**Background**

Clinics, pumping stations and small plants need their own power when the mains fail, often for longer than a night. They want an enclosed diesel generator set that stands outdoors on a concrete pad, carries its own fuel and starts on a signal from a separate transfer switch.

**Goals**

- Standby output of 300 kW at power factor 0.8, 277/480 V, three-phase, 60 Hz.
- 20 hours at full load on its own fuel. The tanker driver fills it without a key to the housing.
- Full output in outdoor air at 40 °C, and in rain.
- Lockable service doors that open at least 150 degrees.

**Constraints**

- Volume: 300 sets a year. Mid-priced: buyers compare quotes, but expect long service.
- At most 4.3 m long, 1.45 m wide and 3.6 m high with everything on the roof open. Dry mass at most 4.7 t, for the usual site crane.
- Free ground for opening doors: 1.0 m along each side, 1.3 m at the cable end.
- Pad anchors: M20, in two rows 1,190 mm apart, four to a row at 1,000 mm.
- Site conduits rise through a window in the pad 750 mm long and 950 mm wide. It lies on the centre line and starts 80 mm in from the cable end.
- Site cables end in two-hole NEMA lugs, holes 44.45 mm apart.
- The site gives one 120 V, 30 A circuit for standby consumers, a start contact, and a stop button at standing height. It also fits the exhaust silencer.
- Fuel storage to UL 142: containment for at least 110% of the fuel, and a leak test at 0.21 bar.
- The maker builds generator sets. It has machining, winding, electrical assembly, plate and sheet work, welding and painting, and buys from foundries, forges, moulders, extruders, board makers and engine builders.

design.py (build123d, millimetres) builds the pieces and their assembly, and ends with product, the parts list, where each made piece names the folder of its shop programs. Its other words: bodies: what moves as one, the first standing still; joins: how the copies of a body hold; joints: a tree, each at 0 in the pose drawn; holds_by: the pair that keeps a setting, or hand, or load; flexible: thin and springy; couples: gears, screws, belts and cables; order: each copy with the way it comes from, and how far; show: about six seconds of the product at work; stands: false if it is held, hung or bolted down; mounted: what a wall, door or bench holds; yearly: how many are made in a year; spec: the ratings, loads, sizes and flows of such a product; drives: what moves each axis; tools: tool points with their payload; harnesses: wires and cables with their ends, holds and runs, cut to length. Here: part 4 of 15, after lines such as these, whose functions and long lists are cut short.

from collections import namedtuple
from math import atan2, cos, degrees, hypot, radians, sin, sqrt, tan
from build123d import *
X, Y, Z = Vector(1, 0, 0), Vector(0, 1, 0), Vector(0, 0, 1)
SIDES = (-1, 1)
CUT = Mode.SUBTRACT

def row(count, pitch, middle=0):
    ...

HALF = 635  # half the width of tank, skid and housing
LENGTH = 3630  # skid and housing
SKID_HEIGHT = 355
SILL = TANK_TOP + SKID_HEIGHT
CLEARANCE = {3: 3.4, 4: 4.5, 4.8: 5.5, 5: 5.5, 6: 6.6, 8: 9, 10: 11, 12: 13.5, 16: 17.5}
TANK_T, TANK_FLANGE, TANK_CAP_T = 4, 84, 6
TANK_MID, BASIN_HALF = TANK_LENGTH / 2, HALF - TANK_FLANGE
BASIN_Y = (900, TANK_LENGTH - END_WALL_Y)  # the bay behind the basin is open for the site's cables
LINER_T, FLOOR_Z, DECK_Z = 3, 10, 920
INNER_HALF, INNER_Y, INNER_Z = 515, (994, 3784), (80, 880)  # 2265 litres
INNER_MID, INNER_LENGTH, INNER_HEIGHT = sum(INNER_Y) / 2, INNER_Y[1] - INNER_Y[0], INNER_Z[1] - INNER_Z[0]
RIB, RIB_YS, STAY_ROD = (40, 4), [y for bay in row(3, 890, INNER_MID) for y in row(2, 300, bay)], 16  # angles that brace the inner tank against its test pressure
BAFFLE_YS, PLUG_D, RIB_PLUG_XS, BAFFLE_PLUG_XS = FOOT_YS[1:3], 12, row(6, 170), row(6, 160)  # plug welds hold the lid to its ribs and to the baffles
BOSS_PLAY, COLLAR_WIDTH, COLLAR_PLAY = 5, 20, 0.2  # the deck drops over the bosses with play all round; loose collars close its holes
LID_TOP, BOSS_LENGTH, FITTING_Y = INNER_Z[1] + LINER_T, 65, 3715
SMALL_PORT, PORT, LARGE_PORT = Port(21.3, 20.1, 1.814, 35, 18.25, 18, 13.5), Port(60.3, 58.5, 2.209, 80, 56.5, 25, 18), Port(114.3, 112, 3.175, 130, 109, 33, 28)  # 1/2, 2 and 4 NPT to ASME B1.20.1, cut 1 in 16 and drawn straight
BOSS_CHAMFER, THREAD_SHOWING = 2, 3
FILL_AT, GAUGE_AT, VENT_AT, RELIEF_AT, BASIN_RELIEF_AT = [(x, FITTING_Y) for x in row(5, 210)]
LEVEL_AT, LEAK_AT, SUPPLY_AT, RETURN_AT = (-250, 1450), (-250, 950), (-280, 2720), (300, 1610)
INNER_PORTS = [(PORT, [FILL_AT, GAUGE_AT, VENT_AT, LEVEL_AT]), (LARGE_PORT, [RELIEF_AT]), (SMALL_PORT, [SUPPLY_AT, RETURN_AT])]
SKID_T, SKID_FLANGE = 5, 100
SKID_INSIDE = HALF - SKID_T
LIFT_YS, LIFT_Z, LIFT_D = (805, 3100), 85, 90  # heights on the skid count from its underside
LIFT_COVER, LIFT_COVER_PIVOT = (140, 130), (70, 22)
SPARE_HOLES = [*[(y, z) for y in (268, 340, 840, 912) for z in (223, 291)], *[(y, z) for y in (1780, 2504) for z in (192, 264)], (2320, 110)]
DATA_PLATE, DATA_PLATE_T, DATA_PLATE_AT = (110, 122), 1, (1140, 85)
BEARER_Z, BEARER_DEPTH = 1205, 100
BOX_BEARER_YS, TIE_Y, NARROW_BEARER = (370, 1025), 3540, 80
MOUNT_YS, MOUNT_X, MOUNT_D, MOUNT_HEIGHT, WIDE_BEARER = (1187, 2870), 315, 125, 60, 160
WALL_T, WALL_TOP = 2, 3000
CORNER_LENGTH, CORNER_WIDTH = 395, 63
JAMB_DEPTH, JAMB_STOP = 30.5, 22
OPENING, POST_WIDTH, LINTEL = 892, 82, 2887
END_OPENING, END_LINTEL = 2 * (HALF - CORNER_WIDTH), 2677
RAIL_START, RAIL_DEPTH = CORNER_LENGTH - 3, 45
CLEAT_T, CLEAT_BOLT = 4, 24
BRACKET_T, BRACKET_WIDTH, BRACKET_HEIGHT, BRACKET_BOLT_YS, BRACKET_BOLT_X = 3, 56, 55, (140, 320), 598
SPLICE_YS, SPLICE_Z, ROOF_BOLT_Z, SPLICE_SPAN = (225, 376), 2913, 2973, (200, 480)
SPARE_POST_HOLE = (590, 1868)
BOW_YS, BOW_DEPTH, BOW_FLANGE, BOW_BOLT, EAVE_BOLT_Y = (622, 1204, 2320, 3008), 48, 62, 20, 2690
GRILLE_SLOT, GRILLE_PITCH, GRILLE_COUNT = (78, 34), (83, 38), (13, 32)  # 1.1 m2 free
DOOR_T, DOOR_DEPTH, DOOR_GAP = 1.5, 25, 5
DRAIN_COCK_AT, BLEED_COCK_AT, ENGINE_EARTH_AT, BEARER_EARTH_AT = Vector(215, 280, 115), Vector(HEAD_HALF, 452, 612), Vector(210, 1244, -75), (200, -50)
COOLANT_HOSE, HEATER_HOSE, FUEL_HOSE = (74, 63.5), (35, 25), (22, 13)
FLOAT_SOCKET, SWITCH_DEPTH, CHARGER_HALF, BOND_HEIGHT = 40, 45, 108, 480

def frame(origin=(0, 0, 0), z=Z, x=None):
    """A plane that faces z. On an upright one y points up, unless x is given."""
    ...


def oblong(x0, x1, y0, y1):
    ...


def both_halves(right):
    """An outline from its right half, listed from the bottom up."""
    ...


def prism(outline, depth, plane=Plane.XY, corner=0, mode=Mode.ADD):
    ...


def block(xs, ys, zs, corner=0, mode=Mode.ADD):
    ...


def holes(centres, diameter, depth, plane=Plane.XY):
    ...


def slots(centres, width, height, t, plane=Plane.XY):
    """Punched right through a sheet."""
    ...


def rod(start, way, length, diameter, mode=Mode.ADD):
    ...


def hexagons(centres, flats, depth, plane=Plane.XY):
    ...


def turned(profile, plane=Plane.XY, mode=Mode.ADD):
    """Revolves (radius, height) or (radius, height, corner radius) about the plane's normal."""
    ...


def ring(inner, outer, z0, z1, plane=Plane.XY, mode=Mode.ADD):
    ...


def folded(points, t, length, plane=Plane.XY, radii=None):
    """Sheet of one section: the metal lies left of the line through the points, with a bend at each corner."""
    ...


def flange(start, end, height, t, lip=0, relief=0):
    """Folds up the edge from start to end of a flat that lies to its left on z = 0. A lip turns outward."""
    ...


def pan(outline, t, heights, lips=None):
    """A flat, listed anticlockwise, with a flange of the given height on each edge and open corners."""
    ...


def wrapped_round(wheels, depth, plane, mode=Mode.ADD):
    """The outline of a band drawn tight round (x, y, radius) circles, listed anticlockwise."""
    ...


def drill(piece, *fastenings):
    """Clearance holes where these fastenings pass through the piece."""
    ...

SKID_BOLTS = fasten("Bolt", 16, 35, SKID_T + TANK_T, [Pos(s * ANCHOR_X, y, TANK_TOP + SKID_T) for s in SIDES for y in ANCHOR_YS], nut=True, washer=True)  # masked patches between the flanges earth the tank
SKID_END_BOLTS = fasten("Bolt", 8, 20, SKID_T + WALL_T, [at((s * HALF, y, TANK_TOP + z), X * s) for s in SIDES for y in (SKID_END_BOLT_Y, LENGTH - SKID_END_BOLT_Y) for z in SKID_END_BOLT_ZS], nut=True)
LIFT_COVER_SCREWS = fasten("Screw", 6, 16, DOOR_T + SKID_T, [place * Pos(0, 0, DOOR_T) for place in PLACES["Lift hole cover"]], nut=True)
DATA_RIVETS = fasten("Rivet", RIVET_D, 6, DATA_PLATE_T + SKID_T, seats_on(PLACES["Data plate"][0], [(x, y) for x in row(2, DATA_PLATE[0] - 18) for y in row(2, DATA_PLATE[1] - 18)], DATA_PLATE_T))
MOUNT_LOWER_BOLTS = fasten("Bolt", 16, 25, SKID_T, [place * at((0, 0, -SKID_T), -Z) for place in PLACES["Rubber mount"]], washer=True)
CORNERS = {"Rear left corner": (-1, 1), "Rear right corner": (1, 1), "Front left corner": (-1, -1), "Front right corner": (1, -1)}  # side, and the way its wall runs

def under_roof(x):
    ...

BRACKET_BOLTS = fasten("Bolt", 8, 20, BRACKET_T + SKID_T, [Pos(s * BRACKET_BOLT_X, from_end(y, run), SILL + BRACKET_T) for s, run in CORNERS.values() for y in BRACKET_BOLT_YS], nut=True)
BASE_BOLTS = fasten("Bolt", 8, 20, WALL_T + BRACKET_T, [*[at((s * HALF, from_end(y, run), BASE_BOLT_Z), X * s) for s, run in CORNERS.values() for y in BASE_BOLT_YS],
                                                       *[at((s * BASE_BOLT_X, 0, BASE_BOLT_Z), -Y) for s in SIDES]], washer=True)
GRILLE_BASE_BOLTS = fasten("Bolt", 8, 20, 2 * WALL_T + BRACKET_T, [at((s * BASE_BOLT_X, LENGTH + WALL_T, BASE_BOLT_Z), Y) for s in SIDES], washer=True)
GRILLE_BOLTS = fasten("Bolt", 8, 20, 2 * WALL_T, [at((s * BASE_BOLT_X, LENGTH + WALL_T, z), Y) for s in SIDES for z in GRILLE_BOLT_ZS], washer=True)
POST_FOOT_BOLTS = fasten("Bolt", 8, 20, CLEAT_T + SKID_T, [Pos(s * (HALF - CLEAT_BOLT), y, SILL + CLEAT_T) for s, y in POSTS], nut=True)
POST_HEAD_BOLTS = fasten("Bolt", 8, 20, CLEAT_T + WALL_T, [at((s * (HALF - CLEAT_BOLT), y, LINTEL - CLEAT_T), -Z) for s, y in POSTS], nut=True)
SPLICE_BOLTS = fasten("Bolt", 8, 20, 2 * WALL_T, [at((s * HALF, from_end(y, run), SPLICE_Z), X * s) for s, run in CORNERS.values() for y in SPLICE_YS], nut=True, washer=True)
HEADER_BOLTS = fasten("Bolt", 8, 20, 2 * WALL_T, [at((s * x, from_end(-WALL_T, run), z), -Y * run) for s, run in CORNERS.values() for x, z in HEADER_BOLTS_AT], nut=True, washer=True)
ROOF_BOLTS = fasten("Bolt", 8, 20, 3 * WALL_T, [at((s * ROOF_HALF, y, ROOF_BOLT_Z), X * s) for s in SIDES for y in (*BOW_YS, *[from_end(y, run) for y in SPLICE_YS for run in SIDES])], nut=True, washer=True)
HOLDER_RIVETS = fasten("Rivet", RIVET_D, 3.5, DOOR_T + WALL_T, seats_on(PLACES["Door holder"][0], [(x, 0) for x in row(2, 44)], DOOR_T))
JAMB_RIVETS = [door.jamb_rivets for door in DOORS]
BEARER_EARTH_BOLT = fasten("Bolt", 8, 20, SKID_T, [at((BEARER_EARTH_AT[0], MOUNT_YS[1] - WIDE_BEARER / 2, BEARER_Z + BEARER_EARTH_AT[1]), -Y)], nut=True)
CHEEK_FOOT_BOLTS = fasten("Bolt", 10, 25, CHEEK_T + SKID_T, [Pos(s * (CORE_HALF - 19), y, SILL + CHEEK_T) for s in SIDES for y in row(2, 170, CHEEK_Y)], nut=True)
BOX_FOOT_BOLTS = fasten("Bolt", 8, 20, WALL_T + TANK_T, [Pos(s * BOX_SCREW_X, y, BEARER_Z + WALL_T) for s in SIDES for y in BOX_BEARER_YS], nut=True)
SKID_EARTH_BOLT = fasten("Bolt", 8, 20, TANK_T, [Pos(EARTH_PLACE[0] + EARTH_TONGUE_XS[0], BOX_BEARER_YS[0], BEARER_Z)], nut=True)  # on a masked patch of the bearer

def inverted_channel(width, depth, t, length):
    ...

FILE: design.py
def make_inner_lid():
    with BuildPart() as lid:
        prism(oblong(-INNER_HALF, INNER_HALF, 0, INNER_LENGTH), LINER_T)
        for port, spots in INNER_PORTS:
            holes([(x, y - INNER_Y[0]) for x, y in spots], port.bore, LINER_T)  # a plug through hole and bore locates each boss for welding
        for xs, ys in ((RIB_PLUG_XS, RIB_YS), (BAFFLE_PLUG_XS, BAFFLE_YS)):
            holes([(x, y + RIB[0] / 2 - INNER_Y[0]) for x in xs for y in ys], PLUG_D, LINER_T)  # filled by the plug welds
    return lid.part


def make_tank_deck():
    """Lies on the basin's two walls; the sides are then drawn up against its edges."""
    start = BASIN_Y[0]
    with BuildPart() as deck:
        prism(oblong(-BASIN_HALF, BASIN_HALF, 0, BASIN_Y[1] - start), LINER_T)
        for port, spots in INNER_PORTS:
            holes([(x, y - start) for x, y in spots], port.outside + 2 * BOSS_PLAY, LINER_T)
        for port, (x, y) in ((PORT, LEAK_AT), (LARGE_PORT, BASIN_RELIEF_AT)):
            holes([(x, y - start)], round(port.pipe), LINER_T)
    return deck.part


def make_port_boss(port=PORT):
    with BuildPart() as boss:
        ring(port.bore, port.outside, 0, BOSS_LENGTH)
        rod((0, 0, BOSS_LENGTH), -Z, port.depth, port.thread, CUT)
        chamfer(boss.edges().filter_by(GeomType.CIRCLE).group_by(Axis.Z)[-1].sort_by(SortBy.RADIUS)[-1], BOSS_CHAMFER)
    return boss.part


def make_large_port_boss():
    return make_port_boss(LARGE_PORT)


def make_small_port_boss():
    return make_port_boss(SMALL_PORT)


def make_port_collar(port=PORT):
    with BuildPart() as collar:
        ring(port.outside + COLLAR_PLAY, port.outside + 2 * COLLAR_WIDTH, 0, LINER_T)
    return collar.part


def make_large_port_collar():
    return make_port_collar(LARGE_PORT)


def make_small_port_collar():
    return make_port_collar(SMALL_PORT)


def nipple(port, height):
    rod((0, 0, -port.entry), Z, port.entry + THREAD_SHOWING, port.thread)
    rod((0, 0, THREAD_SHOWING), Z, height - THREAD_SHOWING, port.pipe)


def make_port_plug():
    with BuildPart() as plug:
        nipple(PORT, 6)
        block((-16, 16), (-16, 16), (6, 24), 3)
    return plug.part


def make_fill_cap():
    with BuildPart() as cap:
        nipple(PORT, 90)
        turned([(0, 90), (42, 90), (42, 125, 8), (0, 125)])
        block((38, 62), (-3, 3), (95, 120))
        rod((52, -3, 107), Y, 6, 9, CUT)  # padlock eye
    return cap.part


def make_fuel_gauge():
    with BuildPart() as gauge:
        nipple(PORT, 4)
        hexagons([(0, 0)], 70, 14, Plane.XY.offset(4))
        turned([(0, 18), (24, 18), (24, 70, 12), (0, 70)])
        rod((0, 0, 0), -Z, 780, 8)
        rod((0, 0, -780), -Z, 60, 45)
    return gauge.part


def make_tank_vent():
    with BuildPart() as vent:
        nipple(PORT, 260)
        turned([(0, 260), (50, 260), (50, 225), (55, 225), (55, 280, 18), (0, 280)])
        rod((0, 0, -PORT.entry), Z, PORT.entry + 257, 52, CUT)
        block((-35, 35), (-15, 15), (232, 255), mode=CUT)
    return vent.part


def make_emergency_vent():
    with BuildPart() as vent:
        nipple(LARGE_PORT, 30)
        turned([(0, 30), (72, 30), (72, 45), (66, 45), (66, 50), (78, 50), (78, 75, 10), (12, 80), (12, 95), (0, 95)])
        rod((0, 0, -LARGE_PORT.entry), Z, LARGE_PORT.entry + 48, 102, CUT)
    return vent.part


def make_level_switch(stem=640):
    with BuildPart() as switch:
        nipple(PORT, 4)
        hexagons([(0, 0)], 46, 18, Plane.XY.offset(4))
        rod((0, 0, FLOAT_SOCKET), -Z, 18, 18)
        rod((0, 0, 0), -Z, stem, 10)
        rod((0, 0, 8 - stem), Z, 40, 40)
    return switch.part


def make_leak_switch():
    return make_level_switch(DECK_Z + BOSS_LENGTH - FLOOR_Z - 15)


def make_suction_tube(stem=835):
    with BuildPart() as tube:
        nipple(SMALL_PORT, 4)
        hexagons([(0, 0)], 27, 36, Plane.XY.offset(4))
        rod((0, 0, -stem), Z, stem + 80, FUEL_HOSE[1])
        Hole(5)
    return tube.part


def make_return_tube():
    return make_suction_tube(700)


# ======== Skid


def skid_rail(piece, s):
    web = frame((-SKID_T if s > 0 else 0, 0, 0), X)
    section = [(-s * SKID_FLANGE, SKID_HEIGHT), (0, SKID_HEIGHT), (0, 0), (-s * SKID_FLANGE, 0)]
    with BuildPart() as rail:
        folded(section[::-s], SKID_T, LENGTH, Plane.XZ.offset(-LENGTH))
        for y in LIFT_YS:  # the hook finds the point of the hole
            wrapped_round([(y, LIFT_Z, LIFT_D / 2), (y, LIFT_Z + 48, 14)], SKID_T, web, CUT)
        holes(SPARE_HOLES, 14, SKID_T, web)
        drill(piece, SKID_BOLTS, SKID_END_BOLTS, LIFT_COVER_SCREWS, DATA_RIVETS, BRACKET_BOLTS, POST_FOOT_BOLTS, CHEEK_FOOT_BOLTS)
    return rail.part


def make_left_skid_rail():
    return skid_rail("Left skid rail", -1)


def make_right_skid_rail():
    return skid_rail("Right skid rail", 1)


def make_box_bearer():
    with BuildPart() as bearer:
        inverted_channel(NARROW_BEARER, 65, TANK_T, 2 * SKID_INSIDE)
        drill("Box bearer", BOX_FOOT_BOLTS, SKID_EARTH_BOLT)
    return bearer.part


def make_mount_bearer():
    with BuildPart() as bearer:
        inverted_channel(WIDE_BEARER, BEARER_DEPTH, SKID_T, 2 * SKID_INSIDE)
        drill("Mount bearer", MOUNT_LOWER_BOLTS)
        holes([BEARER_EARTH_AT], CLEARANCE[BEARER_EARTH_BOLT.d], WIDE_BEARER, Plane.XZ)
    return bearer.part


def make_skid_end():
    inner, edge = HALF - SKID_FLANGE - 2, SKID_T + 2  # notched round the rails' flanges
    with BuildPart() as end:
        prism(both_halves([(inner, 0), (inner, edge), (SKID_INSIDE, edge), (SKID_INSIDE, SKID_HEIGHT - edge), (inner, SKID_HEIGHT - edge), (inner, SKID_HEIGHT)]), WALL_T)
        flange((inner, SKID_HEIGHT), (-inner, SKID_HEIGHT), 45, WALL_T)
        flange((SKID_INSIDE, 2 * edge), (SKID_INSIDE, SKID_HEIGHT - 2 * edge), 45, WALL_T, relief=edge)
        flange((-SKID_INSIDE, SKID_HEIGHT - 2 * edge), (-SKID_INSIDE, 2 * edge), 45, WALL_T, relief=edge)
        drill("Skid end", SKID_END_BOLTS)
    return end.part


def make_lift_hole_cover():
    width, height = LIFT_COVER
    with BuildPart() as cover:
        prism(oblong(-width / 2, width / 2, 15 - height, 15), DOOR_T, corner=15)
        holes([(0, 0)], CLEARANCE[6], DOOR_T)
    return cover.part


def make_data_plate():
    with BuildPart() as plate:
        prism(oblong(*row(2, DATA_PLATE[0]), *row(2, DATA_PLATE[1])), DATA_PLATE_T, corner=4)
        drill("Data plate", DATA_RIVETS)
    return plate.part


def make_rubber_mount():
    r = MOUNT_D / 2
    with BuildPart() as mount:
        turned([(8, 0), (r, 0), (r, 5), (r - 8, 12), (r - 8, MOUNT_HEIGHT - 12), (r, MOUNT_HEIGHT - 5), (r, MOUNT_HEIGHT), (8, MOUNT_HEIGHT), (8, MOUNT_HEIGHT - 24), (0, MOUNT_HEIGHT - 24), (0, 24), (8, 24)])
    return mount.part


# ======== Housing


def corner_panel(piece):
    s, run = CORNERS[piece]
    plan = [(JAMB_DEPTH, CORNER_LENGTH + JAMB_STOP), (JAMB_DEPTH, CORNER_LENGTH), (0, CORNER_LENGTH), (0, 0), (CORNER_WIDTH, 0), (CORNER_WIDTH, JAMB_DEPTH), (CORNER_WIDTH + JAMB_STOP, JAMB_DEPTH)]
    with BuildPart() as corner:
        folded([(-s * x, run * y) for x, y in plan][::-s * run], WALL_T, WALL_TOP - SILL)
        block((0, -s * RAIL_DEPTH), (run * (RAIL_START - 2), run * (CORNER_LENGTH + JAMB_STOP)), (LINTEL - SILL, WALL_TOP - SILL), mode=CUT)  # the eave rail sits on the jamb
        drill(piece, BASE_BOLTS, GRILLE_BASE_BOLTS, GRILLE_BOLTS, SPLICE_BOLTS, HEADER_BOLTS, ROOF_BOLTS, *JAMB_RIVETS)
        if (s, run) == (1, 1):
            holes([(SPARE_POST_HOLE[0] - HALF, SPARE_POST_HOLE[1] - SILL)], 9, WALL_T, Plane.XZ.offset(-WALL_T))
    return corner.part


def make_rear_left_corner():
    return corner_panel("Rear left corner")


def make_rear_right_corner():
    return corner_panel("Rear right corner")


def make_front_left_corner():
    return corner_panel("Front left corner")


def make_front_right_corner():
    return corner_panel("Front right corner")


def make_left_corner_bracket():
    with BuildPart() as bracket:
        pan(oblong(0, BRACKET_WIDTH, 0, CORNER_LENGTH - 7), BRACKET_T, (BRACKET_HEIGHT, 0, 0, BRACKET_HEIGHT))
        drill("Left corner bracket", BRACKET_BOLTS, BASE_BOLTS)
    return bracket.part


def make_right_corner_bracket():
    left = make_left_corner_bracket()
    with BuildPart() as bracket:
        mirror(left, Plane.YZ)
    return bracket.part


def post(piece):
    half = POST_WIDTH / 2
    with BuildPart() as hat:
        folded([(-half - JAMB_STOP, JAMB_DEPTH), (-half, JAMB_DEPTH), (-half, 0), (half, 0), (half, JAMB_DEPTH), (half + JAMB_STOP, JAMB_DEPTH)], WALL_T, LINTEL - SILL)
        drill(piece, HOLDER_RIVETS, *JAMB_RIVETS)
    return hat.part


def make_left_hinge_post():
    return post("Left hinge post")


def make_right_hinge_post():
    return post("Right hinge post")


def make_left_latch_post():
    return post("Left latch post")


def make_right_latch_post():
    return post("Right latch post")


def make_post_cleat():
    half = POST_WIDTH / 2 - WALL_T
    with BuildPart() as cleat:
        prism(oblong(-half, half, WALL_T, RAIL_DEPTH - 3), CLEAT_T, corner=3)
        holes([(0, CLEAT_BOLT)], CLEARANCE[8], CLEAT_T)
    return cleat.part


def make_door_holder():
    length, width, depth = 78, 50, 20
    with BuildPart() as holder:
        pan(oblong(*row(2, length), *row(2, width)), DOOR_T, (depth, 0, depth, 0))
        rod((0, -width / 2, depth - 7), Y, width, 7, CUT)  # takes the hook that holds a door open
        drill("Door holder", HOLDER_RIVETS)
    return holder.part

def make_eave_rail():
    half = LENGTH / 2 - RAIL_START + 1
    with BuildPart() as rail:
        pan(oblong(-half, half, 0, WALL_TOP - LINTEL), WALL_T, (RAIL_DEPTH, 0, 0, 0))
        drill("Eave rail", POST_HEAD_BOLTS)
        holes([(e * (y - LENGTH / 2), ROOF_BOLT_Z - LINTEL) for y in (*BOW_YS[:-1], EAVE_BOLT_Y) for e in SIDES], CLEARANCE[8], WALL_T)  # punched for either side
    return rail.part


def make_rail_splice():
    with BuildPart() as splice:
        prism(oblong(0, SPLICE_SPAN[1] - SPLICE_SPAN[0], -48, 48), WALL_T, Plane.XY.offset(-WALL_T / 2))
        drill("Rail splice", SPLICE_BOLTS, ROOF_BOLTS)
    return splice.part


def gable_flanges(reach, base, height):
    """The two sloping flanges that carry the roof."""
    for a, b in ((reach, 8), (-8, -reach)):
        flange((a, under_roof(a) - base), (b, under_roof(b) - base), height, WALL_T, relief=WALL_T)


def make_gable_header():
    inner = END_OPENING / 2 - JAMB_STOP - 1
    with BuildPart() as header:
        prism(both_halves([(HALF, 0), (HALF, WALL_TOP - END_LINTEL), (HALF - 3, under_roof(HALF - 3) - END_LINTEL), (0, under_roof(0) - END_LINTEL)]), WALL_T)
        flange((-inner, 0), (inner, 0), RAIL_DEPTH, WALL_T, relief=WALL_T)
        gable_flanges(inner, END_LINTEL, 30)
        drill("Gable header", HEADER_BOLTS)
    return header.part


def make_outlet_grille():
    inner, height = END_OPENING / 2 - JAMB_STOP - 1, END_LINTEL - SILL - 1
    with BuildPart() as grille:
        prism(oblong(-HALF, HALF, 1, height), WALL_T)
        flange((-inner, 1), (inner, 1), 38, WALL_T, relief=WALL_T)
        flange((inner, height), (-inner, height), 38, WALL_T, relief=WALL_T)
        drill("Outlet grille", GRILLE_BASE_BOLTS, GRILLE_BOLTS)
        slots([(x, y) for x in row(GRILLE_COUNT[0], GRILLE_PITCH[0]) for y in row(GRILLE_COUNT[1], GRILLE_PITCH[1], 772)], *GRILLE_SLOT, WALL_T)
    return grille.part
